Subject: Two-hole paper punch for thick files

Hello,

We supply council offices, law firms and schools. Their staff punch thick case files all day, and light punches make them split each file into several stacks. We want a hand-operated two-hole desk punch that takes 60 sheets of 80 g/m² paper in one go. We expect to sell 50,000 a year.

The holes must fit ordinary ring binders to ISO 838: 6 ± 0.5 mm across, 80 ± 0.5 mm apart, centres 12 ± 1 mm from the paper's edge, for every sheet in the stack. Users handle A4, A5, A6, B5 and US letter, and want the holes centred on the sheet without measuring.

One adult should manage a full stack with one hand, pushing with no more than 250 N. The punch must not tip when pushed, creep across the desk or mark it. It should last 10,000 full stacks. Our workshop must be able to replace worn cutting parts with ordinary hand tools.

After use it goes into a desk drawer, where it may take up 160 mm in width, 210 mm in depth and 90 mm in height. Please keep it under 1.3 kg, as people carry it between desks. The waste must stay inside until someone empties it, without tools.

Many will stand on counters with the back towards the public. We don't want bare springs or moving parts facing visitors, but staff should be able to see if something is caught in there.

We can pay €11 ex works, with tooling spread over the first three years.

Regards,
Purchasing, office equipment

## Design

**What sixty sheets ask for**

Sixty sheets of 80 g/m² paper are about 6 mm thick. Each punch shears a wall of π × 6 × 6 = 113 mm². I allow 8 N/mm² with a notched edge, so about 900 N a punch and 1,800 N for both. This is an assumption to test on real paper.

The paper gap is 6.7 mm. That takes a slightly wavy stack and keeps out one much thicker than the punches are meant for.

**A lever that fits the drawer and the hand**

A single lever works both punches directly. Its drive pins sit 12 mm from the pivot, and the nearer of the grip's two ribs is at 123 mm. The push is 1,800 × 12 / 123 = 176 N. The return springs add about 13 N in mid-stroke, and with friction I estimate 217 N.

The lever swings 50°, so the punches travel 2 × 12 × sin 25° = 10.1 mm. They need 9.4 mm. A 10 mm crank would give only 8.5 mm. A 16 mm crank would need 234 N, and the springs and friction would take it over the 250 N limit.

A 160 mm lever would still fit the 210 mm depth and ease the push, but it needs a longer base, and so more steel and cost. A 138 mm one would need about 240 N on a rib at 111 mm, and 270 N on one at 99 mm. So the lever is 150 mm long. Its end never passes y = 195.0 mm, measured from the hinge end. The flat of the sole reaches 200.5 mm, so a downward push cannot tip the punch.

Pressed right down, the lever slopes by 9°. The lower edge of its end lies 8.9 mm above the pivot's line, which leaves 61.7 − 150 × sin 9° + 8.9 × cos 9° − 20 = 27 mm above the deck. A finger needs 25 mm (ISO 13854). At a slope of 15° only 11 mm would stay free. But a full stack takes up 6 mm of the room and leaves 21 mm, which can still trap a finger. The lever must stand 2° steeper, with the lock's place and range to suit. Pressed down, it then slopes by 7° and leaves 61.7 − 150 × sin 7° + 8.9 × cos 7° − 26 = 26 mm above the stack.

**Pressed sheet for the frame**

The base could be a zinc casting. For equal stiffness its walls would be about 2.7 mm against 2 mm of steel. The top alone would then weigh about 440 g instead of 380 g, in a dearer metal. At this price and volume the base, lever and brackets are 2 mm S355 pressings.

The base is an inverted pan, 122 × 200 mm, with its deck 20 mm above the desk. A step at the hinge end is exactly one paper gap high. Two U-shaped brackets stand on it and reach out over the deck, so their floors form the roof of the gap. One wide bracket across both punches would need about twice the floor area. Two narrow ones come from one tool, and the same bracket serves left and right.

During the cut the pivots are pulled up with (1,800 − 176) / 2 = 812 N each. That goes through the bracket walls and rivets into the step.

**Holes that stay 12 mm from the edge**

The step's face looks like a ready-made paper stop. But with a 4.6 mm crest radius and a 2 mm foot radius, only 0.1 mm of its 6.7 mm height is flat, and the sheets would stop at different depths. So a square tongue, 8 mm wide, crosses the whole gap at each punch and dips 1.5 mm into the deck. Its face is 12 mm from the punch axis.

The tongue is the front leg of the upper punch guide, a DC01 bridge spot welded into the bracket. Both guide holes are reamed in line after welding. The bracket floor's edge is turned up by 30°, which opens the mouth to 9.3 mm.

**Punches and dies that find each other**

The punches are 100Cr6, ground to 5.97 mm, and run in 6 mm guide holes. A V in the tip makes two points enter first, so the edge is not all cutting at once. The V's root ends 0.7 mm below the die's face.

A die hole pierced straight into the deck would be soft and could not be renewed. Each die is therefore a 1.8 mm disc of case-hardened 16MnCr5 on two M3 screws. It floats 0.4 mm each way until it is centred on its own punch, which spares the pressings a tight tolerance. The bore is 6.04 mm, so the clearance is 0.07 mm.

The drive pin swings on an arc while the punch moves straight, so the punch head has a slot 7 mm long for the 5 mm pin. Bending in the pin is at most 900 × 31 / 4 = 6,975 N mm, or 570 MPa. The pins are 23MnB4, hardened to 38 HRC. One pin design serves both pivots and both drives.

**Return, storage and the public side**

A torsion spring round each pivot lifts the lever, and the bracket floors strip the paper off. The ends of curved slots in the bracket walls stop the drive pins at both ends of travel.

Raised, the lever stands 171 mm high, too tall for the drawer. A small steel prop on the left bracket swings under the lever's nose and holds it down, at 61.7 + 16.2 = 78 mm. A further press frees the prop, and the thumb swings it back.

Tinted polycarbonate covers snap into the brackets' fronts. Sheet steel would hide a jam.

**Centring five paper sizes**

For A4 the fence must stand 148.5 mm from the middle, far outside the base. A strip drawn out of the side does this. If it had to reach the right wall even at A4, it would be about 208 mm long and break the 160 mm limit. Instead, a yoke inside the base steers its end, and the strip is 143 mm long. The yoke is part of a spring whose ridge clicks in at each size.

**Processes at 50,000 a year**

- **Base and lever** are drawn, trimmed, deburred and painted. This asks for sloping base walls, generous corners and shallow embosses. Holes that must be true are pierced after forming.
- **Brackets, punch guides, keepers, lock, paper guide and its spring** come from progressive dies. The paper guide is deburred before plating.
- **Punches, pins and the lock's rivet** are cold headed, which wastes little steel.
- **Dies** are stamped, tapped, case hardened and ground. The **torsion springs** are coiled and stress relieved.
- **Covers and tray** are injection moulded. The tray is pliable TPE. It grips the base wall by its own stretch and serves as the sole.
- **Bought parts** are the DIN 660 rivets, M3 screws and washers, and a DIN 137 wave washer.

**Order of assembly**

1. Weld the guides into the brackets, paint, then ream.
2. Rivet the brackets at the rear, then fit the lock.
3. Slide in the paper guide, hang its spring under the left front rivet, and set the front rivets.
4. Drop in the punches, then place the springs and lever.
5. Push in the pins, and snap on the keepers and covers.
6. Slide in the dies, centre each on its lowered punch through a foil, and tighten.
7. Fit the tray and labels.

**Check against the brief**

- **60 sheets:** the gap is met, at 6.7 mm for a 6 mm stack. The cut is to be tested.
- **ISO 838:** the nominal sizes, 6, 80 and 12 mm, are right, with the margin square over the whole gap. That the limits hold isn't shown until the tolerances of brackets, rivets and stops are added up.
- **Five paper sizes:** met, with a detent at half of each sheet's length, from 74 mm for A6 to 148.5 mm for A4.
- **250 N:** by estimate met for a push square to the lever, with 217 N on the nearer rib and 217 × 123 / 135 = 198 N on the outer one, but just missed for one straight down. Straight down, with the lever still at 24° as the whole edge enters the stack, the nearer rib's arm is only 123 × cos 24° − 17 × sin 24° = 105 mm. That asks for about 217 × 123 / 105 = 254 N, so the lever needs a higher ratio. Dry pins eat into the square push's reserve, and paper a fifth tougher would take it over the limit on the nearer rib. To be tested on samples.
- **No tipping:** met for a push straight down, but missed for one square to the raised lever, which also pulls towards the user. With the lever steeper than 21°, such a push on the nearer rib passes beyond the sole and can tip the punch. The base must have a fold-out foot that bars the paper until it is out and reaches 290 mm from the hinge end. With the lever 2° steeper for finger room, the punches will meet a full stack at 38°, and with the pivot 44.5 mm from that end and 61.7 mm up, a square push on the lever's end then meets the desk at 44.5 + 61.7 × tan 38° + 150 / cos 38° = 283 mm. The foot's hinge, its catch and the way it bars the paper have to be worked out. **Creeping and marking:** to be tested.
- **10,000 stacks:** to be tested. The springs reach 1,230 MPa, and I estimate 20,000 to 30,000 strokes. The drag of a full stack on the rising punches is also a guess.
- **Replaceable cutting parts:** met. The dies unscrew. For the punches, the keepers pull off by hand, the pins push out and the lever lifts off; a short 5 mm rod holds each spring until its pivot pin is back.
- **Drawer:** met, at 143 × 203 × 78 mm. The folded foot and the hood must fit into the 7 mm of depth left.
- **1.3 kg:** met, at about 1.17 kg. That leaves 130 g for the foot, the hood and the flaps, which must be weighed.
- **Waste:** the tray comes off without tools. It holds the chips while the punch stands level or is carried locked. Chips would fall out through the paper guide's way when the punch is tipped, so a wall on the tray, ending 0.1 mm under the deck, keeps them from it. Locked, the punches' points stand 1.9 mm deep in the dies and block the bores. Missed when the punch is turned over with its lever up: a chip on edge can then slip out through a bore. A flap under each bore has to be worked out. The rating label, still blank in the model, should also ask users to lock the lever before they carry the punch.
- **Public side:** missed in part. The covers hide most of each spring and show a jam through the tint. But a gap of about 6.5 mm stays open above each cover, under the raised lever, and the lever's front ends and the lock move uncovered. A fixed tinted hood across the hinge end must replace the covers and leave the lock in reach. Its fixing has to be worked out, and a shape that clears the swinging lever, hides the springs from above and still lets a thumb in.
- **€11:** not costed. Parts, labour and the tooling's share over 150,000 punches must be added up before release. Pressed sheet, shared brackets and pins, and the tray that is also the sole serve it.

Some weak points stay open. At the worst tolerances the V's root passes the die by only a few hundredths of a millimetre, so a shallower V must be worked out. The lock's strength needs a test, and so do the cut edges of the base and paper guide, though they are deburred before coating. A hard pull can drag the paper guide past its outer stop, which needs a steeper face.

Still missing from the model that follows, and holding up its release:

- **For safety:** finger room above a full stack, fold-out foot.
- **For the brief:** hood, flaps under the bores, higher lever ratio.

design.py (build123d, millimetres) builds the pieces and their assembly, and ends with product, the parts list, where each made piece names the folder of its shop programs. Its other words: bodies: what moves as one, the first standing still; joins: how the copies of a body hold; joints: a tree, each at 0 in the pose drawn; after: joints that move first; holds_by: the pair that keeps a setting, or hand, or load; stops: copies that meet at the end of a range; loops: pins that close a linkage; springs: their two ends; order: each copy with the way it comes from, and how far; show: about six seconds of the product at work; set: formed after fitting; along: threaded on before the wire is fixed; yearly: how many are made in a year; spec: the ratings, loads, sizes and flows of such a product.

FILE: design.py
"""Heavy-duty two-hole paper punch for 60 sheets. The hinge end is the front, at y = 0."""
from math import cos, radians, sin, tan

from build123d import *


# Filing holes to ISO 838
HOLE_D, HOLE_PITCH, MARGIN = 6, 80, 12
STATION_X = HOLE_PITCH / 2

# Base: its step is as high as the paper gap, and it reaches past the pressed lever's end
BASE_W, BASE_L, BASE_R, BASE_DRAFT, BASE_EDGE_R, DECK_Z = 122, 200, 11, 5, 4, 20
BASE_T, PAPER_GAP, STEP_Y, CREST_R, FOOT_R, SEAT_R, SEAT_SLOPE = 2, 6.7, 41.5, 4.6, 2, 1, 45
STOP_Y, STOP_W, STOP_DIP, STOP_PLAY = 44, 8, 1.5, 0.3  # the margin stops stand behind the step and dip into the deck
STEP_Z, PUNCH_Y = DECK_Z + PAPER_GAP, STOP_Y + MARGIN
PIP_R, PIP_H, STEP_PIP_Y, DECK_PIP_Y = 4, 0.8, 30.5, 105.5
WAY_H, WAY_X = 2.4, 55.5
LABEL_T, LABEL_SEAT = 0.2, 0.4
RATING_LABEL, MAKER_LABEL = (0, 170, 28, 11), (-35, 165, 26, 20)  # x, y, width, length

# Chip tray
TRAY_WALL, TRAY_H, TRAY_DRAFT = 1.5, 6, 1
TRAY_GRIP = 0.4  # the lip is moulded this much too tight
CHIP_WALL_Y, CHIP_WALL_PLAY = 44.5, 0.1  # the wall that keeps chips from the paper guide's way

# Die discs: each floats on two M3 screws, is centred on its own punch, and can be renewed
DIE_D, DIE_OFFSET, DIE_TURN = 30, 8.5, 25
DIE_T, DIE_CHAMFER, DIE_SCREWS, DIE_FLOAT, CHIP_HOLE_D = 1.8, 0.4, [(-7, 3), (7, 3)], 0.8, 8
DIE_BORE = HOLE_D + 0.04  # more play than in the guides, so that the punch finds it
SCREW_D, SCREW_L, SCREW_HEAD_D, SCREW_HEAD_H = 3, 4, 5.6, 2.4  # ISO 7045
SCREW_WASHER_D, SCREW_WASHER_BORE, SCREW_WASHER_T = 7, 3.2, 0.5  # ISO 7089

# Rivets to DIN 660
FRONT_RIVET_Y = 14
RIVET_D, FRONT_RIVET_D, RIVET_PLAY, SINK_D, REAR_RIVETS = 4, 5, 0.1, 5.9, [(-5, 33), (5, 33)]
RIVET_HEADS = {RIVET_D: (7, 2.4), FRONT_RIVET_D: (8.8, 3)}  # across, high
RIVET_HOLE_D, FRONT_HOLE_D = RIVET_D + RIVET_PLAY, FRONT_RIVET_D + RIVET_PLAY

# Brackets; heights are above the step
BRACKET_T, BRACKET_W, BRACKET_BEND_R, BRACKET_FRONT, PIVOT_H = 2, 27, 1.6, 6.5, 35
BRACKET_REAR, BRACKET_PEAK, FRONT_TOP, FRONT_FOOT_H, FRONT_R = 65.5, (59.5, 46.5), (40.5, 41), 3.5, 60
LUG_W, LUG_L, LUG_H, ARC_SLOT_W = 4, 4, 22, 5.6
LIP_W, LIP_FLAT, LIP_L, LIP_ANGLE = 18, 1.5, 5, 30  # the floor's end is turned up, to lead the stack in
BRACKET_IN = BRACKET_W / 2 - BRACKET_T

# Lever; y runs along it from the pivot, z is square to its web
LEVER_T, LEVER_L, LEVER_ANGLE, LEVER_EDGE_R, WEB_Z, WEB_FRONT = 2, 150, 41, 3.5, 16.2, -1.5  # the angle leaves 27 mm under the pressed lever, but only 21 mm above a full stack
LEVER_W, FORK_W, FORK_Y, FORK_R = 112, 46, 64, 18
SHOULDER_Y, SHOULDER_R, NECK_Y, NECK_R, GRIP_W, GRIP_R = 64, 25, 101.5, 15, 62.5, 11
RIB_L, RIB_R, RIB_H, RIB_Y, RIB_PITCH = 35.5, 3.2, 1, 129, 12
BADGE_W, BADGE_L, BADGE_Y, BADGE_DEPTH = 39, 14, 82, 1
CHEEK_Y, CHEEK_Z, SKIRT_Y, SKIRT_Z, NOSE_Y, NOTCH_Y, NOTCH_Z = 20, -8, 52, 8.5, -8.5, -4.5, -5.5
CRANK, PIVOT_AHEAD, SWING, LOCKED = 12, 11.5, 50, 43
PIVOT_Y, PIVOT_Z = PUNCH_Y - PIVOT_AHEAD, STEP_Z + PIVOT_H
DRIVE = Vector(CRANK, 0).rotate(Axis.Z, SWING / 2 - LEVER_ANGLE)
STROKE = 2 * CRANK * sin(radians(SWING / 2))

# Pivot and drive pins
PIN_D, PIN_HOLE_D, PIN_L, PIN_HEAD_D, PIN_HEAD_H, PIN_CHAMFER = 5, 5.2, 35.5, 8, 2.5, 0.3
GROOVE_D, GROOVE_W, GROOVE_AT = 4, 1, (LEVER_W - FORK_W) / 2

# Punches and their guides
PUNCH_HEAD_D = 11
PUNCH_D, PUNCH_HEAD_L, TIP_H, VEE_ANGLE, VEE_R = HOLE_D - 0.03, 12, 0.2, 42, 0.25
LEAD, LEAD_H = 0.1, 0.3  # a cone on the points leads them into the die
LAND_H, RELIEF, RELIEF_RAMP = 3, 0.05, 0.8  # behind its land the shank is eased, so that the stack lets go of it
POINT_X = HOLE_D / 2 - LEAD
VEE_APEX = POINT_X * tan(radians(VEE_ANGLE))
EYE_W, EYE_L, EYE_Z = 5.2, 7, PIVOT_H + STROKE / 2 - TIP_H
GUIDE_T, GUIDE_H, GUIDE_L, GUIDE_Z, GUIDE_PLAY, GUIDE_FRONT_W = 2, 16, 16, 21, 0.1, 14
CORE_D, COLLAR_H = HOLE_D - 0.4, 1.5  # the guide holes as punched, and the collar drawn round the upper one

# Torsion springs: wire to EN 10270-1 DH, stress relieved; 1230 MPa at full stroke
WIRE_D, COIL_BORE, COIL_PITCH, COILS = 2.1, 6, 2.2, 9
FIXED_LEG, LEG_ANGLE, PRELOAD = 19, 25, 30
COIL_R = (COIL_BORE + WIRE_D) / 2
LEVER_LEG = (WEB_Z - LEVER_T - (COIL_R + WIRE_D / 2) * cos(radians(LEG_ANGLE))) / sin(radians(LEG_ANGLE))
COIL_ANGLE = 360 * COILS + 90 - LEVER_ANGLE - LEG_ANGLE
LUG_Y = PIVOT_Y - COIL_R - WIRE_D / 2 - BRACKET_T / 2

# Keepers
STRIP_T, KEEPER_TILT, KEEPER_H, KEEPER_TAB, PRONG_L = 0.5, -13, 16.5, 5.5, 4
STRIP_BEND_R = 4 * STRIP_T  # spring strip takes no tighter bend
PRONG_W, CLIP_W, THROAT_W, SLIT_H = 2, 1.2, 3.4, 11.5

# Lever lock: swung up, its tab stands in the lever's notch, past centre
LOCK_T, LOCK_BEND_R, LOCK_W, LOCK_TAB, LOCK_REST, TAIL_HEAD_D, TAIL_HEAD_H = 1.2, 1, 10, 10, 17, 4.6, 1.2
LOCK_ARM, LOCK_PLAY, LOCK_RANGE = 18, 0.8, [-6.7, 108.5]
LOCK_HOLE_D, SHOULDER_D, TAIL_D, LOCK_HEAD_D, LOCK_HEAD_H = 4.2, 3.9, 3, 8, 1.3
WASHER_D, WASHER_BORE, WASHER_T, WASHER_GAP = 9, 4.3, 0.5, 0.7  # DIN 137
LOCK_AT = Vector(PIVOT_Y, PIVOT_H) + Vector(NOTCH_Y - LOCK_PLAY - LOCK_W / 2, NOTCH_Z - LOCK_ARM).rotate(Axis.Z, LEVER_ANGLE - LOCKED)

# Dark smoked covers in the brackets' fronts
COVER_W, COVER_L = 2 * BRACKET_IN - 0.4, 43
COVER_T, COVER_SLOPE, COVER_DRAFT, ARM_T, ARM_L = 1.5, 50, 1, 1.2, 8
BARB, BARB_LAND, BARB_H, CATCH_H = 0.8, 1, 2.4, 2.2
FRONT_EDGE = RadiusArc((BRACKET_FRONT, FRONT_FOOT_H), FRONT_TOP, FRONT_R)
COVER_R = FRONT_R - 0.4 - COVER_T
COVER_RISE = COVER_R - (COVER_R**2 - COVER_L**2 / 4) ** 0.5
COVER_AT = FRONT_EDGE.arc_center + Vector(0, COVER_R - COVER_RISE).rotate(Axis.Z, COVER_SLOPE)
POST_X, POST_W, POST_T, POST_R, POST_DRAFT, POST_PLAY = 10, 3, 1.1, 0.4, 0.5, 0.2  # posts seat the cover on the spring lugs and the front rivet

# Paper guide and its spring
BAR_T, BAR_W, BAR_Y, BAR_LEFT, BAR_RIGHT, FENCE_H = 1, 10, 31, -64.2, 79, 5.3
FLUTE_W, FLUTE_R, FLUTE_H, FLUTE_LEFT, FLUTE_RIGHT = 1.2, 0.5, 0.5, -59, 68
DIMPLE_D, DIMPLE_H, DIMPLE_X, BAR_HOLE_D, BAR_HOLE_X = 1.2, 1.1, 72.5, 1.5, 76.7
WING_Y, WING_END, WING_ROOT_H, LEDGE_L, LEDGE_W = 7, 25, 7.5, 12, 4.6  # the fence's wing, as high as a full stack, and its ledge
BAR_RANGE, TICK_W, TICK_L, TICK_Y, TICK_DEPTH = [-0.3, 93], 0.5, 1.6, 3.5, 0.2
LEAF_W, LEAF_L, LEAF_JOG_Y, LEAF_JOG, PAD_FRONT, PAD_REAR = 15, 22, 6.5, 30, -7.5, 5
CLICK_W, CLICK_L, CLICK_H, CLICK_GAP = 1.8, 4, 0.5, 2.6  # the leaf's ridge, and the gaps in the flute that it drops into
YOKE_X, YOKE_H, YOKE_PRONG, YOKE_TOP, BAR_PLAY = 21.5, 10, 1.6, -0.3, 0.3  # the spring's yoke is the bar's second bearing
A6, A5, B5, LETTER, A4 = 148, 210, 250, 279, 297  # lengths of paper to ISO 216, and US letter
BAR_Z, FENCE_X = STEP_Z - BASE_T, BAR_LEFT + BAR_T
WALL_X = BASE_W / 2 - BAR_Z * tan(radians(BASE_DRAFT))
SETTINGS = [FENCE_X + length / 2 for length in (A6, A5, B5, LETTER, A4)]  # how far the guide is drawn out
TICK_XS = [out - WALL_X for out in SETTINGS]  # read at the base's left wall
# The outer stop is a second dimple, which meets the leaf's ridge
END_STOP_X, END_STOP_H, END_STOP_GAP = BAR_RANGE[1] - STATION_X + (CLICK_W + DIMPLE_D) / 2 + CLICK_H, FLUTE_H + CLICK_H, 7.4
DIMPLES = [(DIMPLE_X, DIMPLE_H), (END_STOP_X, END_STOP_H)]  # place, depth
# The flute is broken wherever the leaf lies under it at a setting, and round the outer stop
FLUTE_GAPS = [*[(out - STATION_X, CLICK_GAP) for out in SETTINGS], (END_STOP_X, END_STOP_GAP)]  # middle, length
FLUTE_ENDS = [FLUTE_LEFT, *[x + way * gap / 2 for x, gap in FLUTE_GAPS for way in (-1, 1)], FLUTE_RIGHT]
FLUTES = [((left + right) / 2, right - left) for left, right in zip(FLUTE_ENDS[::2], FLUTE_ENDS[1::2])]  # middle, length
LEAF_REACH, LEAF_DROP = BAR_Y - FRONT_RIVET_Y, BAR_T + FLUTE_H + CLICK_H

# Places
SIDES = (-1, 1)
MIN, MID, MAX = Align.MIN, Align.CENTER, Align.MAX
LEFT, RIGHT = STATIONS = [Pos(side * STATION_X, 0, STEP_Z) for side in SIDES]
DIE_PLACES = [Location((side * STATION_X, PUNCH_Y, DECK_Z), (0, 0, side * DIE_TURN)) * Pos(0, DIE_OFFSET) for side in SIDES]
DIE_SCREW_PLACES = [die * Pos(*at, -DIE_T) for die in DIE_PLACES for at in DIE_SCREWS]
FRONT_RIVET_PLACES = [station * Pos(0, FRONT_RIVET_Y) for station in STATIONS]
REAR_RIVET_PLACES = [station * Pos(*at) for station in STATIONS for at in REAR_RIVETS]
UNDER_BASE = Pos(0, 0, -BASE_T) * Rot(180, 0, 0)
PIVOT = Pos(0, PIVOT_Y, PIVOT_Z)
LEVER, KEEPER = PIVOT * Rot(LEVER_ANGLE, 0, 0), PIVOT * Rot(KEEPER_TILT, 0, 0)
LOCK = LEFT * Pos(BRACKET_W / 2, LOCK_AT.X, LOCK_AT.Y) * Rot(180 + LOCK_REST, 0, 0) * Plane.YZ.location


def corner(sketch, x, y):
    return sketch.vertices().sort_by_distance((x, y, 0))[0]


def seat(width, length, radius, depth, inset=0, slope=SEAT_SLOPE):
    """A pressed hollow under z = 0, sized at its floor; with the sheet's thickness as inset, the hollow's back."""
    grow = inset * tan(radians(slope / 2))
    with BuildPart() as hollow:
        with BuildSketch(Plane.XY.offset(-depth - inset)):
            if width == length == 2 * radius:
                Circle(radius + grow)
            else:
                RectangleRounded(width + 2 * grow, length + 2 * grow, radius + grow)
        extrude(amount=depth + 0.1, taper=slope - 90)
    return hollow.part


def flanged(reach, height, thickness, radius):
    """Section of a long sheet that ends at x = reach in a flange, turned up to that height."""
    with BuildSketch() as section, Locations((reach, 0)):
        RectangleRounded(2 * BASE_L, 3 * height, radius + thickness, align=(MAX, MIN))
        with Locations((-thickness, thickness)):
            RectangleRounded(2 * BASE_L, 3 * height, radius, align=(MAX, MIN), mode=Mode.SUBTRACT)
        Rectangle(BASE_L, height, align=(MAX, MIN), mode=Mode.INTERSECT)
    return section.sketch


def base_block(height, inset=0):
    with BuildPart() as block:
        with BuildSketch(), Locations((0, BASE_L / 2)):
            RectangleRounded(BASE_W - 2 * inset, BASE_L - 2 * inset, BASE_R - inset)
        extrude(amount=height, taper=BASE_DRAFT)
    return block.part


def base_form(inset=0):
    """All that lies under the base's outer face; with BASE_T as inset, under its inner face."""
    wall, low, high = STEP_Y - inset, DECK_Z - inset, STEP_Z - inset
    with BuildPart() as form:
        add(base_block(high, inset))
        with BuildSketch(Plane.YZ) as deck:
            Polygon((0, 0), (BASE_L, 0), (BASE_L, low), (wall, low), (wall, high), (0, high), align=None)
            fillet(corner(deck, wall, high), CREST_R - inset)
            fillet(corner(deck, wall, low), FOOT_R + inset)
        extrude(amount=BASE_W, both=True, mode=Mode.INTERSECT)
        fillet(form.edges().group_by(Axis.Z)[-1].sort_by(Axis.Y)[0], BASE_EDGE_R - inset)
        for place in DIE_PLACES:
            across = DIE_D + DIE_FLOAT + SEAT_R
            add(place * seat(across, across, across / 2, DIE_T, inset), mode=Mode.SUBTRACT)
            floor, _, rim = form.edges(Select.LAST).group_by(Axis.Z)
            fillet(rim, SEAT_R + BASE_T - inset)
            fillet(floor, SEAT_R + inset)
        for x, y, width, length in (RATING_LABEL, MAKER_LABEL):
            with Locations((x, y, DECK_Z)):
                add(seat(width + 0.6, length + 0.6, 1.3, LABEL_SEAT, inset, 30), mode=Mode.SUBTRACT)
        with Locations((0, STEP_PIP_Y, STEP_Z), (0, DECK_PIP_Y, DECK_Z)), Locations((0, 0, PIP_H - PIP_R)):
            Sphere(PIP_R - inset, rotation=(0, 90, 0))  # pips that mark the middle
    return form.part


def stop_slot(play):
    """Where a margin stop passes through its bracket's floor or the deck."""
    with BuildSketch() as slot, Locations((0, STOP_Y - GUIDE_T / 2)):
        RectangleRounded(STOP_W + 2 * play, GUIDE_T + 2 * play, 2 * play)
    return slot.sketch


def base_windows():
    """The slots for the margin stops."""
    with BuildSketch() as windows:
        with GridLocations(HOLE_PITCH, 0, 2, 1):
            add(stop_slot(STOP_PLAY))
    return windows.sketch


def guide_ways():
    """Slots in the side walls (y, z): the paper guide's way under the step."""
    with BuildSketch() as ways, Locations((BAR_Y, BAR_Z + 0.05)):
        Rectangle(BAR_W + BAR_PLAY, WAY_H, align=(MID, MAX))
    return ways.sketch


def make_base():
    with BuildPart() as base:
        add(base_form())
        add(base_form(BASE_T), mode=Mode.SUBTRACT)
        split(bisect_by=Plane.XY.offset(TRAY_WALL))
        extrude(base_windows(), 2 * STEP_Z, mode=Mode.SUBTRACT)
        with BuildSketch(Plane.YZ.offset(WAY_X), Plane.YZ.offset(-BASE_W / 2)):
            add(guide_ways())
        extrude(amount=BASE_W / 2 - WAY_X, mode=Mode.SUBTRACT)
        with Locations(*FRONT_RIVET_PLACES):
            Hole(FRONT_HOLE_D / 2)
        with Locations(*DIE_SCREW_PLACES):
            Hole((SCREW_D + DIE_FLOAT) / 2)
        with Locations(*[place * UNDER_BASE for place in REAR_RIVET_PLACES]):  # flush, for the paper guide to pass
            CounterSinkHole(RIVET_HOLE_D / 2, SINK_D / 2, 2 * BASE_T, 90)
        with Locations(*STATIONS), Locations((0, PUNCH_Y)):
            Hole(CHIP_HOLE_D / 2)
    return base.part


def tray_form():
    with BuildPart() as form:
        with BuildSketch(), Locations((0, BASE_L / 2)):
            RectangleRounded(BASE_W + 2 * TRAY_WALL, BASE_L + 2 * TRAY_WALL, BASE_R + TRAY_WALL)
        extrude(amount=TRAY_H, taper=-TRAY_DRAFT)
        fillet(form.edges().group_by(Axis.Z)[0], 1)
    return form.part


def make_chip_tray():
    """A pliable sole. Its lip is stretched over the rim, and leans in with the base's wall. A wall across it fills the base's section behind the step."""
    with BuildPart(mode=Mode.PRIVATE) as wall:
        add(Pos(0, 0, -CHIP_WALL_PLAY) * base_form(BASE_T))
        with Locations((0, CHIP_WALL_Y, TRAY_WALL)):
            Box(BASE_W, TRAY_WALL, DECK_Z, align=(MID, MAX, MIN), mode=Mode.INTERSECT)
    with BuildPart() as tray:
        add(tray_form())
        add(split(base_block(DECK_Z, TRAY_GRIP), Plane.XY.offset(TRAY_WALL), mode=Mode.PRIVATE), mode=Mode.SUBTRACT)
        chamfer(tray.faces().sort_by(Axis.Z)[-1].inner_wires()[0].edges(), 0.6)
        add(wall.part)
    return tray.part


def make_label(x, y, width, length):
    with BuildPart() as label:
        with BuildSketch(), Locations((x, y)):
            RectangleRounded(width, length, 1)
        extrude(amount=LABEL_T)
    return label.part


def make_die_disc():
    with BuildPart() as die:
        Cylinder(DIE_D / 2, DIE_T, align=(MID, MID, MAX))
        chamfer(die.edges().sort_by(Axis.Z)[-1], DIE_CHAMFER)  # leads the lowest sheet over the rim
        with Locations((0, -DIE_OFFSET)):
            Hole(DIE_BORE / 2)
        with Locations(*DIE_SCREWS):
            Hole(SCREW_D / 2)
    return die.part


def make_die_screw():  # without its cross recess
    with BuildPart() as screw:
        Cylinder(SCREW_HEAD_D / 2, SCREW_HEAD_H, align=(MID, MID, MIN))
        fillet(screw.edges().sort_by(Axis.Z)[-1], 1.2)
        Cylinder(SCREW_D / 2, SCREW_L, align=(MID, MID, MAX))
    return screw.part


def wall_slots():
    """In a bracket's wall (y, z): the drive pin's arc, whose ends stop the lever, and the catch for the cover."""
    spare = (ARC_SLOT_W - PIN_D) / 2 / radians(CRANK)
    with BuildSketch() as slots:
        with BuildLine():
            way = CenterArc((PIVOT_Y, PIVOT_H), CRANK, spare - SWING / 2, SWING - 2 * spare)
        SlotArc(way, ARC_SLOT_W)
        with Locations(Location(COVER_AT, COVER_SLOPE) * Pos(0, 0.1 - CATCH_H / 2)):
            RectangleRounded(ARM_L + 0.4, CATCH_H, 0.3)
    return slots.sketch

def make_bracket():
    """One bracket serves both sides, so each wall has a spring lug and a hole for the lock. Its floor guides the punch, leads the paper in and strips it."""
    with BuildPart() as bracket:
        with BuildSketch(Plane.YZ) as wall:
            with BuildLine():
                add(FRONT_EDGE)
                Polyline(FRONT_TOP, BRACKET_PEAK, (BRACKET_REAR, PIVOT_H), (BRACKET_REAR, 0), (BRACKET_FRONT, 0), FRONT_EDGE @ 0)
            make_face()
            fillet([point for point in wall.vertices() if point.Y > PIVOT_H / 2], 6)
        extrude(amount=BRACKET_W / 2, both=True)
        fillet(bracket.edges().filter_by(Axis.Y).group_by(Axis.Z)[0], BRACKET_BEND_R + BRACKET_T)
        with BuildSketch(Plane.XZ), Locations((0, BRACKET_T)):
            RectangleRounded(2 * BRACKET_IN, 2 * PIVOT_H, BRACKET_BEND_R, align=(MID, MIN))
        extrude(amount=-BRACKET_REAR, mode=Mode.SUBTRACT)
        with BuildSketch(Plane.YZ):
            add(wall_slots())
            with Locations((PIVOT_Y, PIVOT_H)):
                Circle(PIN_HOLE_D / 2)
            with Locations(LOCK_AT):
                Circle(LOCK_HOLE_D / 2)
            with Locations((LUG_Y, LUG_H)):
                Rectangle(LUG_L, LUG_W, align=(MAX, MID))
        extrude(amount=BRACKET_W, both=True, mode=Mode.SUBTRACT)
        with Locations((0, LUG_Y, LUG_H)), GridLocations(BRACKET_W - BRACKET_T - LUG_L, 0, 2, 1):
            Box(LUG_L, BRACKET_T, LUG_W)  # lanced from the walls
        with BuildSketch(Plane.YZ.shift_origin((0, BRACKET_REAR, BRACKET_T / 2))):
            with BuildLine():
                FilletPolyline((0, 0), (LIP_FLAT, 0), Vector(LIP_FLAT, 0) + Vector(LIP_L, 0).rotate(Axis.Z, LIP_ANGLE), radius=BRACKET_BEND_R + BRACKET_T / 2)
            trace(line_width=BRACKET_T)
        extrude(amount=LIP_W / 2, both=True)
        fillet(bracket.edges().group_by(Axis.Y)[-2], 1.5)
        extrude(stop_slot(GUIDE_PLAY), BRACKET_T, mode=Mode.SUBTRACT)
        with Locations((0, FRONT_RIVET_Y)):
            Hole(FRONT_HOLE_D / 2, 2 * BRACKET_T)
        with Locations(*REAR_RIVETS):
            Hole(RIVET_HOLE_D / 2, 2 * BRACKET_T)
        with Locations((0, PUNCH_Y)):
            Hole(HOLE_D / 2, 2 * BRACKET_T)
    return bracket.part


def make_punch_guide():
    """A bridge between the bracket's walls, with the upper guide hole. Its front leg stands on the floor, and goes on through it as the margin stop."""
    half, tip = BRACKET_IN - GUIDE_PLAY, -PAPER_GAP - STOP_DIP
    with BuildPart() as guide:
        extrude(Plane.YZ * Pos(STOP_Y - GUIDE_T, GUIDE_Z) * Rot(0, 0, 180) * flanged(0, GUIDE_Z - tip, GUIDE_T, GUIDE_T), half, both=True)
        with BuildSketch(Plane.XZ):
            for width, foot in ((GUIDE_FRONT_W, BRACKET_T), (STOP_W, tip)):
                with Locations((0, foot)):
                    RectangleRounded(width, 2 * GUIDE_Z, 1, align=(MID, MIN))
        extrude(amount=-PUNCH_Y, mode=Mode.INTERSECT)
        with BuildSketch(Plane.XZ.offset(-PUNCH_Y)), Locations((0, GUIDE_Z)):
            RectangleRounded(2 * half, 2 * GUIDE_H, 2 * GUIDE_T, align=(MID, MAX))
            with Locations((0, -GUIDE_T)):
                RectangleRounded(2 * (half - GUIDE_T), 2 * GUIDE_H, GUIDE_T, align=(MID, MAX), mode=Mode.SUBTRACT)
            Rectangle(BRACKET_W, GUIDE_H, align=(MID, MAX), mode=Mode.INTERSECT)
        extrude(amount=GUIDE_L / 2, both=True)
        fillet(guide.edges(Select.LAST).filter_by(Axis.X).group_by(Axis.Z)[0], 2)
        with Locations((0, PUNCH_Y, GUIDE_Z)):
            Cylinder((CORE_D + GUIDE_T) / 2, GUIDE_T + COLLAR_H, align=(MID, MID, MAX))
            Hole(HOLE_D / 2)
    return guide.part


def punch_head(shank):
    """Half section of a punch (radius, height), from the top of its shank on."""
    neck, top, head = EYE_Z - PUNCH_HEAD_L / 2, EYE_Z + PUNCH_HEAD_L / 2, PUNCH_HEAD_D / 2
    return [(shank / 2, neck - 2), (head, neck), (head, top - 0.5), (head - 0.5, top), (0, top)]


# The relief ends a paper gap above the points: the floor guides the full shank before they reach the die.
PUNCH_TIP = [(PUNCH_D / 2 - less, z) for less, z in ((LEAD, 0), (0, LEAD_H), (0, LAND_H), (RELIEF, LAND_H + RELIEF_RAMP), (RELIEF, PAPER_GAP - RELIEF_RAMP), (0, PAPER_GAP))]


def make_punch():
    """The V leaves two cutting points. They stand left and right, since the frame gives fore and aft, and enter the die first to steer the edge.
    The eye is a slot, as the drive pin swings on an arc."""
    with BuildPart() as punch:
        with BuildSketch(Plane.XZ):
            Polygon((0, 0), *PUNCH_TIP, *punch_head(PUNCH_D), align=None)
        revolve()
        with BuildSketch(Plane.XZ) as vee:
            Polygon((-2 * POINT_X, -VEE_APEX), (2 * POINT_X, -VEE_APEX), (0, VEE_APEX), align=None)
            fillet(corner(vee, 0, VEE_APEX), VEE_R)
        extrude(amount=PUNCH_D, both=True, mode=Mode.SUBTRACT)
        with BuildSketch(Plane.YZ), Locations((0, EYE_Z)):
            SlotOverall(EYE_L, EYE_W)
        extrude(amount=PUNCH_HEAD_D, both=True, mode=Mode.SUBTRACT)
    return punch.part


def lever_form(inset=0):
    """All that lies under the lever's outer face; with LEVER_T as inset, under its inner face."""
    half = [(FORK_W / 2, FORK_Y, FORK_R), (FORK_W / 2, 2 * NOSE_Y, 0), (LEVER_W / 2, 2 * NOSE_Y, 0),
            (LEVER_W / 2, SHOULDER_Y, SHOULDER_R), (GRIP_W / 2, NECK_Y, NECK_R), (GRIP_W / 2, LEVER_L, GRIP_R)]
    with BuildPart(mode=Mode.PRIVATE) as rib:
        with BuildSketch():
            SlotCenterToCenter(RIB_L, 2 * (RIB_R - inset))
            split(bisect_by=Plane.XZ)
        revolve(axis=Axis.X)
    with BuildPart() as form:
        with BuildSketch(Plane.XY.offset(WEB_Z - inset)) as plan:
            Polygon((0, FORK_Y), *[(x, y) for x, y, _ in half], (0, LEVER_L), align=None)
            for x, y, radius in half:
                if radius:
                    fillet(corner(plan, x, y), radius)
            mirror(about=Plane.YZ)
            if inset:
                offset(amount=-inset)
        extrude(amount=inset - 2 * WEB_Z)
        fillet([edge for edge in form.edges().group_by(Axis.Z)[-1] if edge.center().Y > 0], LEVER_EDGE_R - inset)
        with Locations((0, BADGE_Y, WEB_Z)):
            add(seat(BADGE_W, BADGE_L, 2, BADGE_DEPTH, inset), mode=Mode.SUBTRACT)
        floor, _, rim = form.edges(Select.LAST).group_by(Axis.Z)
        fillet(rim, LEVER_T + 0.2 - inset)
        fillet(floor, 0.5 + inset)
        with Locations((0, RIB_Y, WEB_Z + RIB_H - RIB_R)), GridLocations(0, RIB_PITCH, 1, 2):
            add(rib.part)
        fillet(form.edges(Select.LAST).group_by(Axis.Z)[0], 0.5 + inset)
    return form.part


def fork_trim():
    """What is cut from the inner edges (y, z): round the fork's opening they are shallower than outside."""
    with BuildSketch() as trim:
        Polygon((CHEEK_Y, CHEEK_Z), (NECK_Y, CHEEK_Z), (NECK_Y, SKIRT_Z), (SKIRT_Y, SKIRT_Z), align=None)
        fillet(corner(trim, SKIRT_Y, SKIRT_Z), 15)
    return trim.sketch


def make_lever():
    """Its edges deepen into four cheeks that carry the pins; the notch under their noses takes the lock."""
    with BuildPart() as lever:
        add(lever_form())
        add(lever_form(LEVER_T), mode=Mode.SUBTRACT)
        with BuildSketch(Plane.YZ) as side:
            Polygon((WEB_FRONT, 2 * WEB_Z), (WEB_FRONT, WEB_Z - 5), (NOSE_Y, 0), (NOSE_Y, NOTCH_Z), (NOTCH_Y, NOTCH_Z), (NOTCH_Y, CHEEK_Z),
                    (CHEEK_Y - 3, CHEEK_Z), (LEVER_L + 1, SKIRT_Z + 0.5), (LEVER_L + 1, 2 * WEB_Z), align=None)
            for y, z, radius in ((NOSE_Y, 0, 8), (NOSE_Y, NOTCH_Z, 1), (NOTCH_Y, CHEEK_Z, 1)):
                fillet(corner(side, y, z), radius)
            with Locations((0, 0), DRIVE):
                Circle(PIN_HOLE_D / 2, mode=Mode.SUBTRACT)
        extrude(amount=LEVER_W, both=True, mode=Mode.INTERSECT)
        extrude(Plane.YZ * fork_trim(), FORK_W / 2 + 2 * LEVER_T, both=True, mode=Mode.SUBTRACT)
    return lever.part


PIN_SHANK = [(0, -PIN_L), (PIN_D / 2 - PIN_CHAMFER, -PIN_L), (PIN_D / 2, PIN_CHAMFER - PIN_L), (PIN_D / 2, 0), (PIN_HEAD_D / 2, 0)]
PIN_DOME = TangentArc((0, PIN_HEAD_H), (PIN_HEAD_D / 2, 0.6), tangent=(1, 0))


def make_pin():
    """Pivot and drive pins are alike. The head bears on z = 0."""
    with BuildPart() as pin:
        with BuildSketch(Plane.XZ):
            with BuildLine():
                Polyline(PIN_DOME @ 0, *PIN_SHANK, PIN_DOME @ 1)
                add(PIN_DOME)
            make_face()
            with Locations((GROOVE_D / 2, -GROOVE_AT)):
                Rectangle(PIN_D, GROOVE_W, align=(MIN, MAX), mode=Mode.SUBTRACT)
        revolve()
    return pin.part


def spring_path(side):
    """The fixed leg, outboard; the coil, about the x axis; the leg that bears under the lever's web."""
    length = COIL_PITCH * COIL_ANGLE / 360
    start = Plane((side * length / 2, 0, 0), x_dir=(0, -1, 0), z_dir=(-side, 0, 0))
    coil = start * Edge.make_helix(COIL_PITCH, length, COIL_R, lefthand=side < 0)
    leg = Vector(0, LEVER_LEG, 0).rotate(Axis.X, LEVER_ANGLE + LEG_ANGLE)
    return [Edge.make_line(coil @ 0 - Vector(0, 0, FIXED_LEG), coil @ 0), coil, Edge.make_line(coil @ 1, coil @ 1 + leg)]


def make_spring(side):
    with BuildPart() as spring:
        for run in spring_path(side):
            with BuildSketch(Plane(run @ 0, z_dir=run % 0)):
                Circle(WIRE_D / 2)
            sweep(path=run, is_frenet=True)
    return spring.part


def make_keeper(side):
    """A comb with a finger tab. It snaps onto the pivot pin, at its origin, and forks over the drive pin."""
    drive, eye = Vector(CRANK, 0).rotate(Axis.Z, SWING / 2 - KEEPER_TILT), GROOVE_D + 0.1
    clip, left, right = THROAT_W / 2 + CLIP_W, drive.X - eye / 2 - PRONG_W, drive.X + eye / 2 + PRONG_W
    low, back = drive.Y - PRONG_L, SLIT_H + PRONG_W
    with BuildPart() as keeper:
        extrude(Plane.YZ * flanged(KEEPER_H, KEEPER_TAB, STRIP_T, STRIP_BEND_R), 2 * CRANK, both=True)
        with BuildSketch() as comb:
            Polygon((-clip, -PRONG_L), (clip, -PRONG_L), (clip, SLIT_H), (left, SLIT_H), (left, low), (right, low),
                    (right, KEEPER_H), (left, KEEPER_H), (left, back), (-clip, back), align=None)
            for top, width in (((0, SLIT_H), THROAT_W), ((drive.X, drive.Y + eye / 2), eye)):
                with Locations(top):
                    SlotOverall(2 * KEEPER_H, width, rotation=90, align=(MAX, MID), mode=Mode.SUBTRACT)
            fillet([point for point in comb.vertices() if point.Y < low + 0.01 or point.X < 0.01 - clip], 0.5)
            Circle(eye / 2, mode=Mode.SUBTRACT)
        extrude(amount=KEEPER_TAB, mode=Mode.INTERSECT)
        fillet(keeper.edges().filter_by(Axis.Y).group_by(Axis.Z)[-1], 2)
        if side > 0:
            mirror(about=Plane.YZ, mode=Mode.REPLACE)
    return keeper.part


def make_lock():
    """An arm from its rivet along x, with the thumb tab turned up at its end."""
    with BuildPart() as lock:
        extrude(Plane.XZ * flanged(LOCK_ARM, LOCK_TAB, LOCK_T, LOCK_BEND_R), LOCK_W / 2, both=True)
        with BuildSketch():
            SlotCenterPoint((LOCK_ARM, 0), (0, 0), LOCK_W)
            Circle((TAIL_D + RIVET_PLAY) / 2, mode=Mode.SUBTRACT)
        extrude(amount=LOCK_TAB, mode=Mode.INTERSECT)
        fillet(lock.edges().filter_by(Axis.X).group_by(Axis.Z)[-1], 2.5)
    return lock.part


def make_lock_rivet(tail=None):
    """Its shoulder ends at z = 0 and sets the wave washer's gap. Given a plain tail's length: the rivet before it is set."""
    shoulder = BRACKET_T + WASHER_GAP
    with BuildPart() as rivet:
        with Locations((0, 0, -shoulder)):
            Cylinder(LOCK_HEAD_D / 2, LOCK_HEAD_H, align=(MID, MID, MAX))
        chamfer(rivet.edges().sort_by(Axis.Z)[0], 0.4)
        Cylinder(SHOULDER_D / 2, shoulder, align=(MID, MID, MAX))
        Cylinder(TAIL_D / 2, tail or LOCK_T, align=(MID, MID, MIN))
        if not tail:
            with Locations((0, 0, LOCK_T)):
                Cylinder(TAIL_HEAD_D / 2, TAIL_HEAD_H, align=(MID, MID, MIN))
            fillet(rivet.edges().sort_by(Axis.Z)[-1], 0.9)
    return rivet.part


def make_washer(d, bore, thickness):  # the wave washer is drawn flat
    with BuildPart() as washer:
        Cylinder(d / 2, thickness, align=(MID, MID, MIN))
        Hole(bore / 2)
    return washer.part


def make_rivet(d, grip, flush=False):
    """A round-head rivet as set, from z = 0 down. Its tail is a second head, or is peened flush into a countersink."""
    across, high = RIVET_HEADS[d]
    with BuildPart() as rivet:
        with BuildSketch(Plane.XZ):
            with BuildLine():
                dome = TangentArc((0, high), (across / 2, 0), tangent=(1, 0))
                Polyline(dome @ 0, (0, 0), dome @ 1)
            make_face()
        revolve()
        if flush:
            with Locations((0, 0, -grip)):
                Cone(SINK_D / 2, d / 2, (SINK_D - d) / 2, align=(MID, MID, MIN))
        else:
            mirror(about=Plane.XY.offset(-grip / 2))
        Cylinder(d / 2, grip, align=(MID, MID, MAX))  # setting swells the shank to fill its holes
    return rivet.part


def cover_form(radius):
    """All that lies under the cover's outer or inner face, down to its chord."""
    with BuildPart() as form:
        with BuildSketch() as plan:
            Rectangle(COVER_W, COVER_L + 2)
            chamfer(plan.vertices().group_by(Axis.Y)[0], BRACKET_BEND_R)
        extrude(amount=2 * COVER_RISE, taper=COVER_DRAFT)
        with Locations((0, 0, COVER_RISE - COVER_R)):
            Cylinder(radius, 2 * COVER_W, rotation=(0, 90, 0), mode=Mode.INTERSECT)
    return form.part


def cover_posts():
    """Each post's place across the cover, the seat under it (along the cover, height), and its section."""
    across, high = RIVET_HEADS[FRONT_RIVET_D]
    dome = (across**2 / 4 + high**2) / (2 * high)
    lug, rivet = ((Vector(at) - COVER_AT).rotate(Axis.Z, -COVER_SLOPE) for at in ((LUG_Y - BRACKET_T / 2, LUG_H + LUG_W / 2), (FRONT_RIVET_Y, BRACKET_T + high - dome)))
    return [*[(side * POST_X, lug, (POST_T, POST_W)) for side in SIDES], (0, rivet + Vector(0, dome), (POST_W, POST_T))]


def make_cover():
    edge, root = COVER_W / 2, COVER_RISE + 0.5
    with BuildPart() as cover:
        add(cover_form(COVER_R + COVER_T))
        add(cover_form(COVER_R), mode=Mode.SUBTRACT)
        with BuildSketch(Plane.XZ):  # barbed arms
            Polygon((edge - root * tan(radians(COVER_DRAFT)), root), (edge - ARM_T - 0.15, root), (edge - ARM_T, -BARB_H), (edge - 0.1, -BARB_H),
                    (edge + BARB, -BARB_LAND), (edge + BARB, 0), (edge, 0), align=None)
            mirror(about=Plane.YZ)
        extrude(amount=ARM_L / 2, both=True)
        for x, rest, size in cover_posts():
            foot, top = rest.Y + POST_PLAY, COVER_RISE - COVER_R + ((COVER_R + COVER_T / 2) ** 2 - rest.X**2) ** 0.5
            with BuildSketch(Plane.XY.offset(foot)), Locations((x, rest.X)):
                RectangleRounded(*size, POST_R)
            extrude(amount=top - foot, taper=-POST_DRAFT)
            fillet(cover.edges(Select.LAST).sort_by(Axis.Z)[-1], POST_R)
    return cover.part


def make_paper_guide():
    """Its top face lies on z = 0. The fence hangs at the left, and its wing stands beside the paper, over a ledge. The inner dimple is the outer stop."""
    flutes = [Pos(x, 0) * seat(length, FLUTE_W, FLUTE_R, FLUTE_H) for x, length in FLUTES]
    dimples = [Pos(x, 0) * seat(DIMPLE_D, DIMPLE_D, DIMPLE_D / 2, depth) for x, depth in DIMPLES]
    edge, neck, top = BAR_W / 2, -2.2 * BAR_T, STEP_Z - BAR_Z
    with BuildPart(mode=Mode.PRIVATE) as ledge:
        extrude(Plane.XZ * Rot(0, 0, -90) * flanged(2 * BAR_T, LEDGE_W, BAR_T, BAR_T), LEDGE_L)
        split(bisect_by=Plane.XY, keep=Keep.BOTTOM)
        fillet(ledge.edges().filter_by(Axis.Z).group_by(Axis.X)[-1], 1)
    with BuildPart() as guide:
        extrude(Plane.XZ * Rot(0, 0, 180) * flanged(-BAR_LEFT, -neck, BAR_T, BAR_T), edge, both=True)
        with BuildSketch(), Locations((BAR_RIGHT, 0)):
            SlotOverall(2 * BASE_L, BAR_W, align=(MAX, MID))
        extrude(amount=-FENCE_H, mode=Mode.INTERSECT)
        with BuildSketch(Plane.YZ.offset(BAR_LEFT)) as fence:
            Polygon((-edge, neck), (-edge, -FENCE_H), (WING_Y, -WING_ROOT_H), (WING_END - LEDGE_L - BAR_T, -FENCE_H), (WING_END, -FENCE_H),
                    (WING_END, top), (WING_Y, top), (WING_Y, neck), align=None)
            fillet([*fence.vertices().group_by(Axis.Y)[-1], corner(fence, -edge, -FENCE_H), corner(fence, WING_Y, -WING_ROOT_H), corner(fence, WING_Y, neck)], 1)
        extrude(amount=BAR_T)
        add(Pos(BAR_LEFT, WING_END, -FENCE_H) * ledge.part)
        with Locations((0, 0, -BAR_T)):
            add([*flutes, *dimples])
        add([*flutes, *dimples], mode=Mode.SUBTRACT)
        with Locations((BAR_HOLE_X, 0)):
            Hole(BAR_HOLE_D / 2)
        with Locations(*[(x, TICK_Y) for x in TICK_XS]):
            Box(TICK_W, TICK_L, 2 * TICK_DEPTH, mode=Mode.SUBTRACT)
    return guide.part

def make_guide_spring():
    """It hangs under its rivet. A joggled leaf presses its ridge up on the guide's flute; further in, a yoke steers the bar between square edges."""
    bend, gap = STRIP_BEND_R + STRIP_T, BAR_W + BAR_PLAY
    ridge = Pos(0, LEAF_REACH, -LEAF_DROP) * Rot(180, 0, 0) * seat(CLICK_W, CLICK_L, 0.5, CLICK_H)
    with BuildPart() as spring:
        extrude(Plane.XZ.offset(-PAD_FRONT) * Rot(180, 0, 0) * flanged(YOKE_X, YOKE_H, STRIP_T, STRIP_BEND_R), PAD_REAR - PAD_FRONT, dir=(0, 1, 0))
        split(bisect_by=Plane.YZ)
        with BuildSketch(Plane.YZ.shift_origin((0, 0, -STRIP_T / 2))):
            with BuildLine():
                FilletPolyline((PAD_FRONT, 0), (LEAF_JOG_Y, 0), (LEAF_JOG_Y + LEAF_DROP / tan(radians(LEAF_JOG)), -LEAF_DROP), (LEAF_L, -LEAF_DROP), radius=bend - STRIP_T / 2)
            trace(line_width=STRIP_T)
        extrude(amount=LEAF_W / 2, both=True)
        fillet([*spring.edges().filter_by(Axis.Z).group_by(Axis.Y)[-1], spring.edges().filter_by(Axis.Z).group_by(Axis.X)[0].sort_by(Axis.Y)[0]], 1.5)
        with BuildSketch(Plane.YZ.offset(YOKE_X)):
            with Locations((PAD_REAR, -YOKE_H)):
                Rectangle(LEAF_REACH - PAD_REAR, YOKE_H - bend, align=(MIN, MIN))
            with Locations((LEAF_REACH, YOKE_TOP)):
                RectangleRounded(gap + 2 * YOKE_PRONG, YOKE_H + YOKE_TOP, 0.5, align=(MID, MAX))
            with Locations((LEAF_REACH, 0)):
                Rectangle(gap, 2 * WAY_H, mode=Mode.SUBTRACT)
        extrude(amount=-STRIP_T)
        add(ridge)
        add(Pos(0, 0, -STRIP_T) * ridge, mode=Mode.SUBTRACT)
        Hole(FRONT_HOLE_D / 2)
    return spring.part


def leg_tips(side):
    path, middle = spring_path(side), Vector(side * STATION_X, PIVOT_Y, PIVOT_Z)
    return {"from": ["frame", middle + path[0] @ 0], "to": ["lever", middle + path[-1] @ 1]}


if __name__ == "__main__":
    die, bracket, punch_guide, punch, pin, cover = make_die_disc(), make_bracket(), make_punch_guide(), make_punch(), make_pin(), make_cover()
    rear_rivet, die_screw = make_rivet(RIVET_D, BRACKET_T + BASE_T, flush=True), make_die_screw()
    die_washer = make_washer(SCREW_WASHER_D, SCREW_WASHER_BORE, SCREW_WASHER_T)
    assembly = Compound(children=[
        Location() * make_base(),  # Base-1
        Location() * make_chip_tray(),  # Chip tray-1
        Pos(0, 0, DECK_Z - LABEL_SEAT) * make_label(*RATING_LABEL),  # Rating label-1
        Pos(0, 0, DECK_Z - LABEL_SEAT) * make_label(*MAKER_LABEL),  # Maker label-1
        *[place * die for place in DIE_PLACES],  # Die disc
        *[place * UNDER_BASE * die_washer for place in DIE_SCREW_PLACES],  # Die washer
        *[place * UNDER_BASE * Pos(0, 0, SCREW_WASHER_T) * die_screw for place in DIE_SCREW_PLACES],  # Die screw
        *[station * bracket for station in STATIONS],  # Bracket
        *[station * punch_guide for station in STATIONS],  # Punch guide
        *[place * Pos(0, 0, BRACKET_T) * rear_rivet for place in REAR_RIVET_PLACES],  # Rear rivet
        LEFT * Pos(0, FRONT_RIVET_Y, BRACKET_T) * make_rivet(FRONT_RIVET_D, BRACKET_T + BASE_T + STRIP_T),  # Left front rivet-1
        RIGHT * Pos(0, FRONT_RIVET_Y, BRACKET_T) * make_rivet(FRONT_RIVET_D, BRACKET_T + BASE_T),  # Right front rivet-1
        *[station * Pos(0, PUNCH_Y, TIP_H) * punch for station in STATIONS],  # Punch
        LEVER * make_lever(),  # Lever-1
        *[LEVER * Pos(side * LEVER_W / 2, 0, 0) * Rot(0, side * 90, 0) * pin for side in SIDES],  # Pivot pin
        *[LEVER * Pos(side * LEVER_W / 2, DRIVE.X, DRIVE.Y) * Rot(0, side * 90, 0) * pin for side in SIDES],  # Drive pin
        PIVOT * Pos(-STATION_X, 0, 0) * make_spring(-1),  # Left spring-1
        PIVOT * Pos(STATION_X, 0, 0) * make_spring(1),  # Right spring-1
        KEEPER * Pos(0.1 - FORK_W / 2, 0, 0) * Rot(90, 90, 0) * make_keeper(-1),  # Left keeper-1
        KEEPER * Pos(FORK_W / 2 - 0.1, 0, 0) * Rot(90, -90, 0) * make_keeper(1),  # Right keeper-1
        *[station * Pos(0, COVER_AT.X, COVER_AT.Y) * Rot(COVER_SLOPE, 0, 0) * cover for station in STATIONS],  # Cover
        LOCK * make_lock(),  # Lock-1
        LOCK * make_lock_rivet(),  # Lock rivet-1
        LOCK * Pos(0, 0, -BRACKET_T - WASHER_T) * make_washer(WASHER_D, WASHER_BORE, WASHER_T),  # Wave washer-1
        Pos(0, BAR_Y, BAR_Z) * make_paper_guide(),  # Paper guide-1
        LEFT * Pos(0, FRONT_RIVET_Y, -BASE_T) * make_guide_spring(),  # Guide spring-1
    ])

PUNCHES = {"left punch": -STATION_X, "right punch": STATION_X}
PUNCH_LOAD = 900  # newtons on each punch, with a full stack
SPRING_STRIP = {"material": "stainless spring steel 301", "finish": "stainless steel", "flexible": True}
PRESSING_STEEL = "structural steel S355"

product = {
    "name": "Heavy-duty two-hole paper punch",
    "yearly": 50000,
    "pieces": {
        "Base": {"folder": "base", "material": PRESSING_STEEL, "finish": "#2e2b2a paint"},
        "Chip tray": {"folder": "chip_tray", "material": "TPE", "finish": "#252323 plastic"},
        "Rating label": {"folder": "rating_label", "material": "PET", "finish": "#e4e4e6 plastic"},
        "Maker label": {"folder": "maker_label", "material": "PET", "finish": "#e4e4e6 plastic"},
        "Die disc": {"folder": "die_disc", "material": "case-hardening steel 16MnCr5", "finish": "steel"},
        "Bracket": {"folder": "bracket", "material": PRESSING_STEEL, "finish": "#2e2b2a paint"},
        "Punch guide": {"folder": "punch_guide", "material": "steel DC01", "finish": "#2e2b2a paint"},
        "Punch": {"folder": "punch", "material": "bearing steel 100Cr6", "finish": "steel"},
        "Lever": {"folder": "lever", "material": PRESSING_STEEL, "finish": "#c3c5ca paint"},
        "Pivot pin": {"folder": "pin", "material": "bolt steel 23MnB4", "finish": "nickel"},
        "Drive pin": {"folder": "pin", "material": "bolt steel 23MnB4", "finish": "nickel"},
        "Left spring": {"folder": "left_spring", "material": "spring steel", "finish": "blackened steel"},
        "Right spring": {"folder": "right_spring", "material": "spring steel", "finish": "blackened steel"},
        "Left keeper": {"folder": "left_keeper", **SPRING_STRIP},
        "Right keeper": {"folder": "right_keeper", **SPRING_STRIP},
        "Cover": {"folder": "cover", "material": "PC", "finish": "#332f2e plastic"},
        "Lock": {"folder": "lock", "material": "mild steel S235", "finish": "nickel"},
        "Lock rivet": {"folder": "lock_rivet", "material": "cold-heading steel C10C", "finish": "nickel", "set": True},
        "Paper guide": {"folder": "paper_guide", "material": "steel DC01", "finish": "nickel"},
        "Guide spring": {"folder": "guide_spring", **SPRING_STRIP},
        "Wave washer": {"bought": "DIN137 M4"},
        "Left front rivet": {"bought": "RIVET 5x4.5"},
        "Right front rivet": {"bought": "RIVET 5x4"},
        "Rear rivet": {"bought": "solid rivet DIN 660 4 x 5, tail peened flush", "material": "cold-heading steel C10C", "finish": "zinc steel", "set": True},
        "Die screw": {"bought": "ISO7045 M3x4"},
        "Die washer": {"bought": "ISO7089 M3"},
    },
    "bodies": {
        "frame": ["Base-1"],
        # the pins are free to turn in the lever too
        "lever": ["Lever-1", "Pivot pin-1", "Pivot pin-2", "Drive pin-1", "Drive pin-2", "Left keeper-1", "Right keeper-1"],
        "left punch": ["Punch-1"],
        "right punch": ["Punch-2"],
        "lock": ["Lock-1", "Lock rivet-1"],
        "guide": ["Paper guide-1"],
    },
    "joins": [
        ["Chip tray-1", "Base-1", "snap"], ["Rating label-1", "Base-1", "glue"], ["Maker label-1", "Base-1", "glue"],  # the labels are self-adhesive
        ["Punch guide-1", "Bracket-1", "weld"], ["Punch guide-2", "Bracket-2", "weld"],  # a spot weld on each leg
        ["Cover-1", "Bracket-1", "snap"], ["Cover-2", "Bracket-2", "snap"],
        ["Left keeper-1", "Pivot pin-1", "snap"], ["Right keeper-1", "Pivot pin-2", "snap"],
        ["Lock rivet-1", "Lock-1", "stake"],
        *[[f"Rear rivet-{n + 1}", "Base-1", "stake"] for n in range(4)],
    ],
    "joints": [
        {"name": "lever", "type": "hinge", "on": "frame", "moves": "lever", "at": PIVOT.position, "axis": [-1, 0, 0], "range": [0, SWING]},
        *[{"name": name, "type": "slide", "on": "frame", "moves": name, "at": [x, PUNCH_Y, STEP_Z], "axis": [0, 0, -1], "range": [0, STROKE]} for name, x in PUNCHES.items()],
        # the washer holds the lock at rest; at its upper stop the sprung lever bears on it and is held down near LOCKED
        {"name": "lock", "type": "hinge", "on": "frame", "moves": "lock", "at": LOCK.position, "axis": [-1, 0, 0], "range": LOCK_RANGE,
         "after": {"lever": SWING}, "holds_by": ["Wave washer-1", "Lock rivet-1"]},
        {"name": "guide", "type": "slide", "on": "frame", "moves": "guide", "at": [-STATION_X, BAR_Y, BAR_Z], "axis": [-1, 0, 0], "range": BAR_RANGE,
         "holds_by": ["Guide spring-1", "Paper guide-1"]},
    ],
    "loops": [{"between": [name, "lever"], "type": "slot", "at": (LEVER * Pos(x, DRIVE.X, DRIVE.Y)).position, "axis": [1, 0, 0], "along": [0, 1, 0]} for name, x in PUNCHES.items()],
    "stops": [
        *[{"joint": "lever", "at": at, "between": [f"Drive pin-{n}", f"Bracket-{n}"]} for at in (0, SWING) for n in (1, 2)],
        {"joint": "lock", "at": LOCK_RANGE[0], "between": ["Lock-1", "Base-1"]},
        {"joint": "lock", "at": LOCK_RANGE[1], "between": ["Lock-1", "Lever-1"]},
        {"joint": "guide", "at": BAR_RANGE[0], "between": ["Paper guide-1", "Base-1"]},
        {"joint": "guide", "at": BAR_RANGE[1], "between": ["Paper guide-1", "Guide spring-1"]},
    ],
    "springs": [{"copy": "Left spring-1", **leg_tips(-1)}, {"copy": "Right spring-1", **leg_tips(1)}],
    "order": [
        {"put": ["Base-1"]},
        *[{"group": f"bracket {n}", "steps": [{"put": [f"Bracket-{n}"]}, {"put": [f"Punch guide-{n}"], "from": [0, 0, 1], "travel": 60}]} for n in (1, 2)],
        {"put": ["@bracket 1", "@bracket 2"], "from": [0, 0, 1], "travel": 20},
        {"put": [f"Rear rivet-{n}" for n in (1, 2, 3, 4)], "from": [0, 0, 1], "travel": 55},
        {"put": ["Lock-1"], "from": [1, 0, 0], "travel": 15},
        {"put": ["Wave washer-1"], "from": [-1, 0, 0], "travel": 10},
        {"put": ["Lock rivet-1"], "path": [[-10, 0, 0], [0, -35, 0]]},
        {"put": ["Paper guide-1"], "from": [-1, 0, 0], "travel": 150},
        {"put": ["Guide spring-1"], "from": [0, 0, -1], "travel": 30},
        {"put": ["Left front rivet-1", "Right front rivet-1"], "from": [0, 0, 1], "travel": 55},
        {"put": ["Punch-1", "Punch-2"], "from": [0, 0, 1], "travel": 50},
        {"put": ["Left spring-1", "Right spring-1"], "from": [0, 0, 1], "travel": 40},  # a dummy pin holds each until its pivot pin goes in
        {"put": ["Lever-1"], "from": [0, -0.5, 1], "travel": 50},
        {"put": ["Pivot pin-1", "Drive pin-1"], "from": [-1, 0, 0], "travel": 45},
        {"put": ["Pivot pin-2", "Drive pin-2"], "from": [1, 0, 0], "travel": 45},
        {"put": ["Left keeper-1", "Right keeper-1"], "from": Vector(0, 0, 1).rotate(Axis.X, KEEPER_TILT), "travel": 25},
        {"put": ["Cover-1", "Cover-2"], "from": Vector(0, 0, 1).rotate(Axis.X, COVER_SLOPE), "travel": 20},
        {"put": ["Die disc-1", "Die disc-2"], "path": [[0, 0, 3], [0, 30, 0]]},
        {"put": [f"Die washer-{n}" for n in (1, 2, 3, 4)], "from": [0, 0, -1], "travel": 25},
        {"put": [f"Die screw-{n}" for n in (1, 2, 3, 4)], "from": [0, 0, -1], "travel": 25},  # tightened with the punches down through a foil, which centres the dies
        {"put": ["Chip tray-1"], "from": [0, 0, -1], "travel": 25},
        {"put": ["Rating label-1", "Maker label-1"], "from": [0, 0, 1], "travel": 10},
    ],
    "spec": {
        "size": [143, 203, 171], "grams": 1170,
        "work": [{"drive": "lever", "by": "arm", "out": "left punch", "travel": 10, "newtons": 2 * PUNCH_LOAD}],
        "loads": [{"joint": "lever", "newtons": 250},
                  *[{"on": f"Die disc-{n}", "newtons": PUNCH_LOAD, "way": [0, 0, -1], "at": [x, PUNCH_Y, DECK_Z]} for n, x in enumerate(PUNCHES.values(), 1)]],
    },
    "show": [
        {"move": {"guide": SETTINGS[-1]}, "seconds": 1},
        {"move": {"lever": SWING}, "seconds": 1.2},
        {"move": {"lever": 0}, "seconds": 0.8},
        {"move": {"guide": 0}, "seconds": 0.8},
        {"move": {"lever": SWING}, "seconds": 0.9},
        {"move": {"lock": LOCK_RANGE[1]}, "seconds": 0.8},
        {"move": {"lever": LOCKED + 0.8}, "seconds": 0.5},
    ],
}
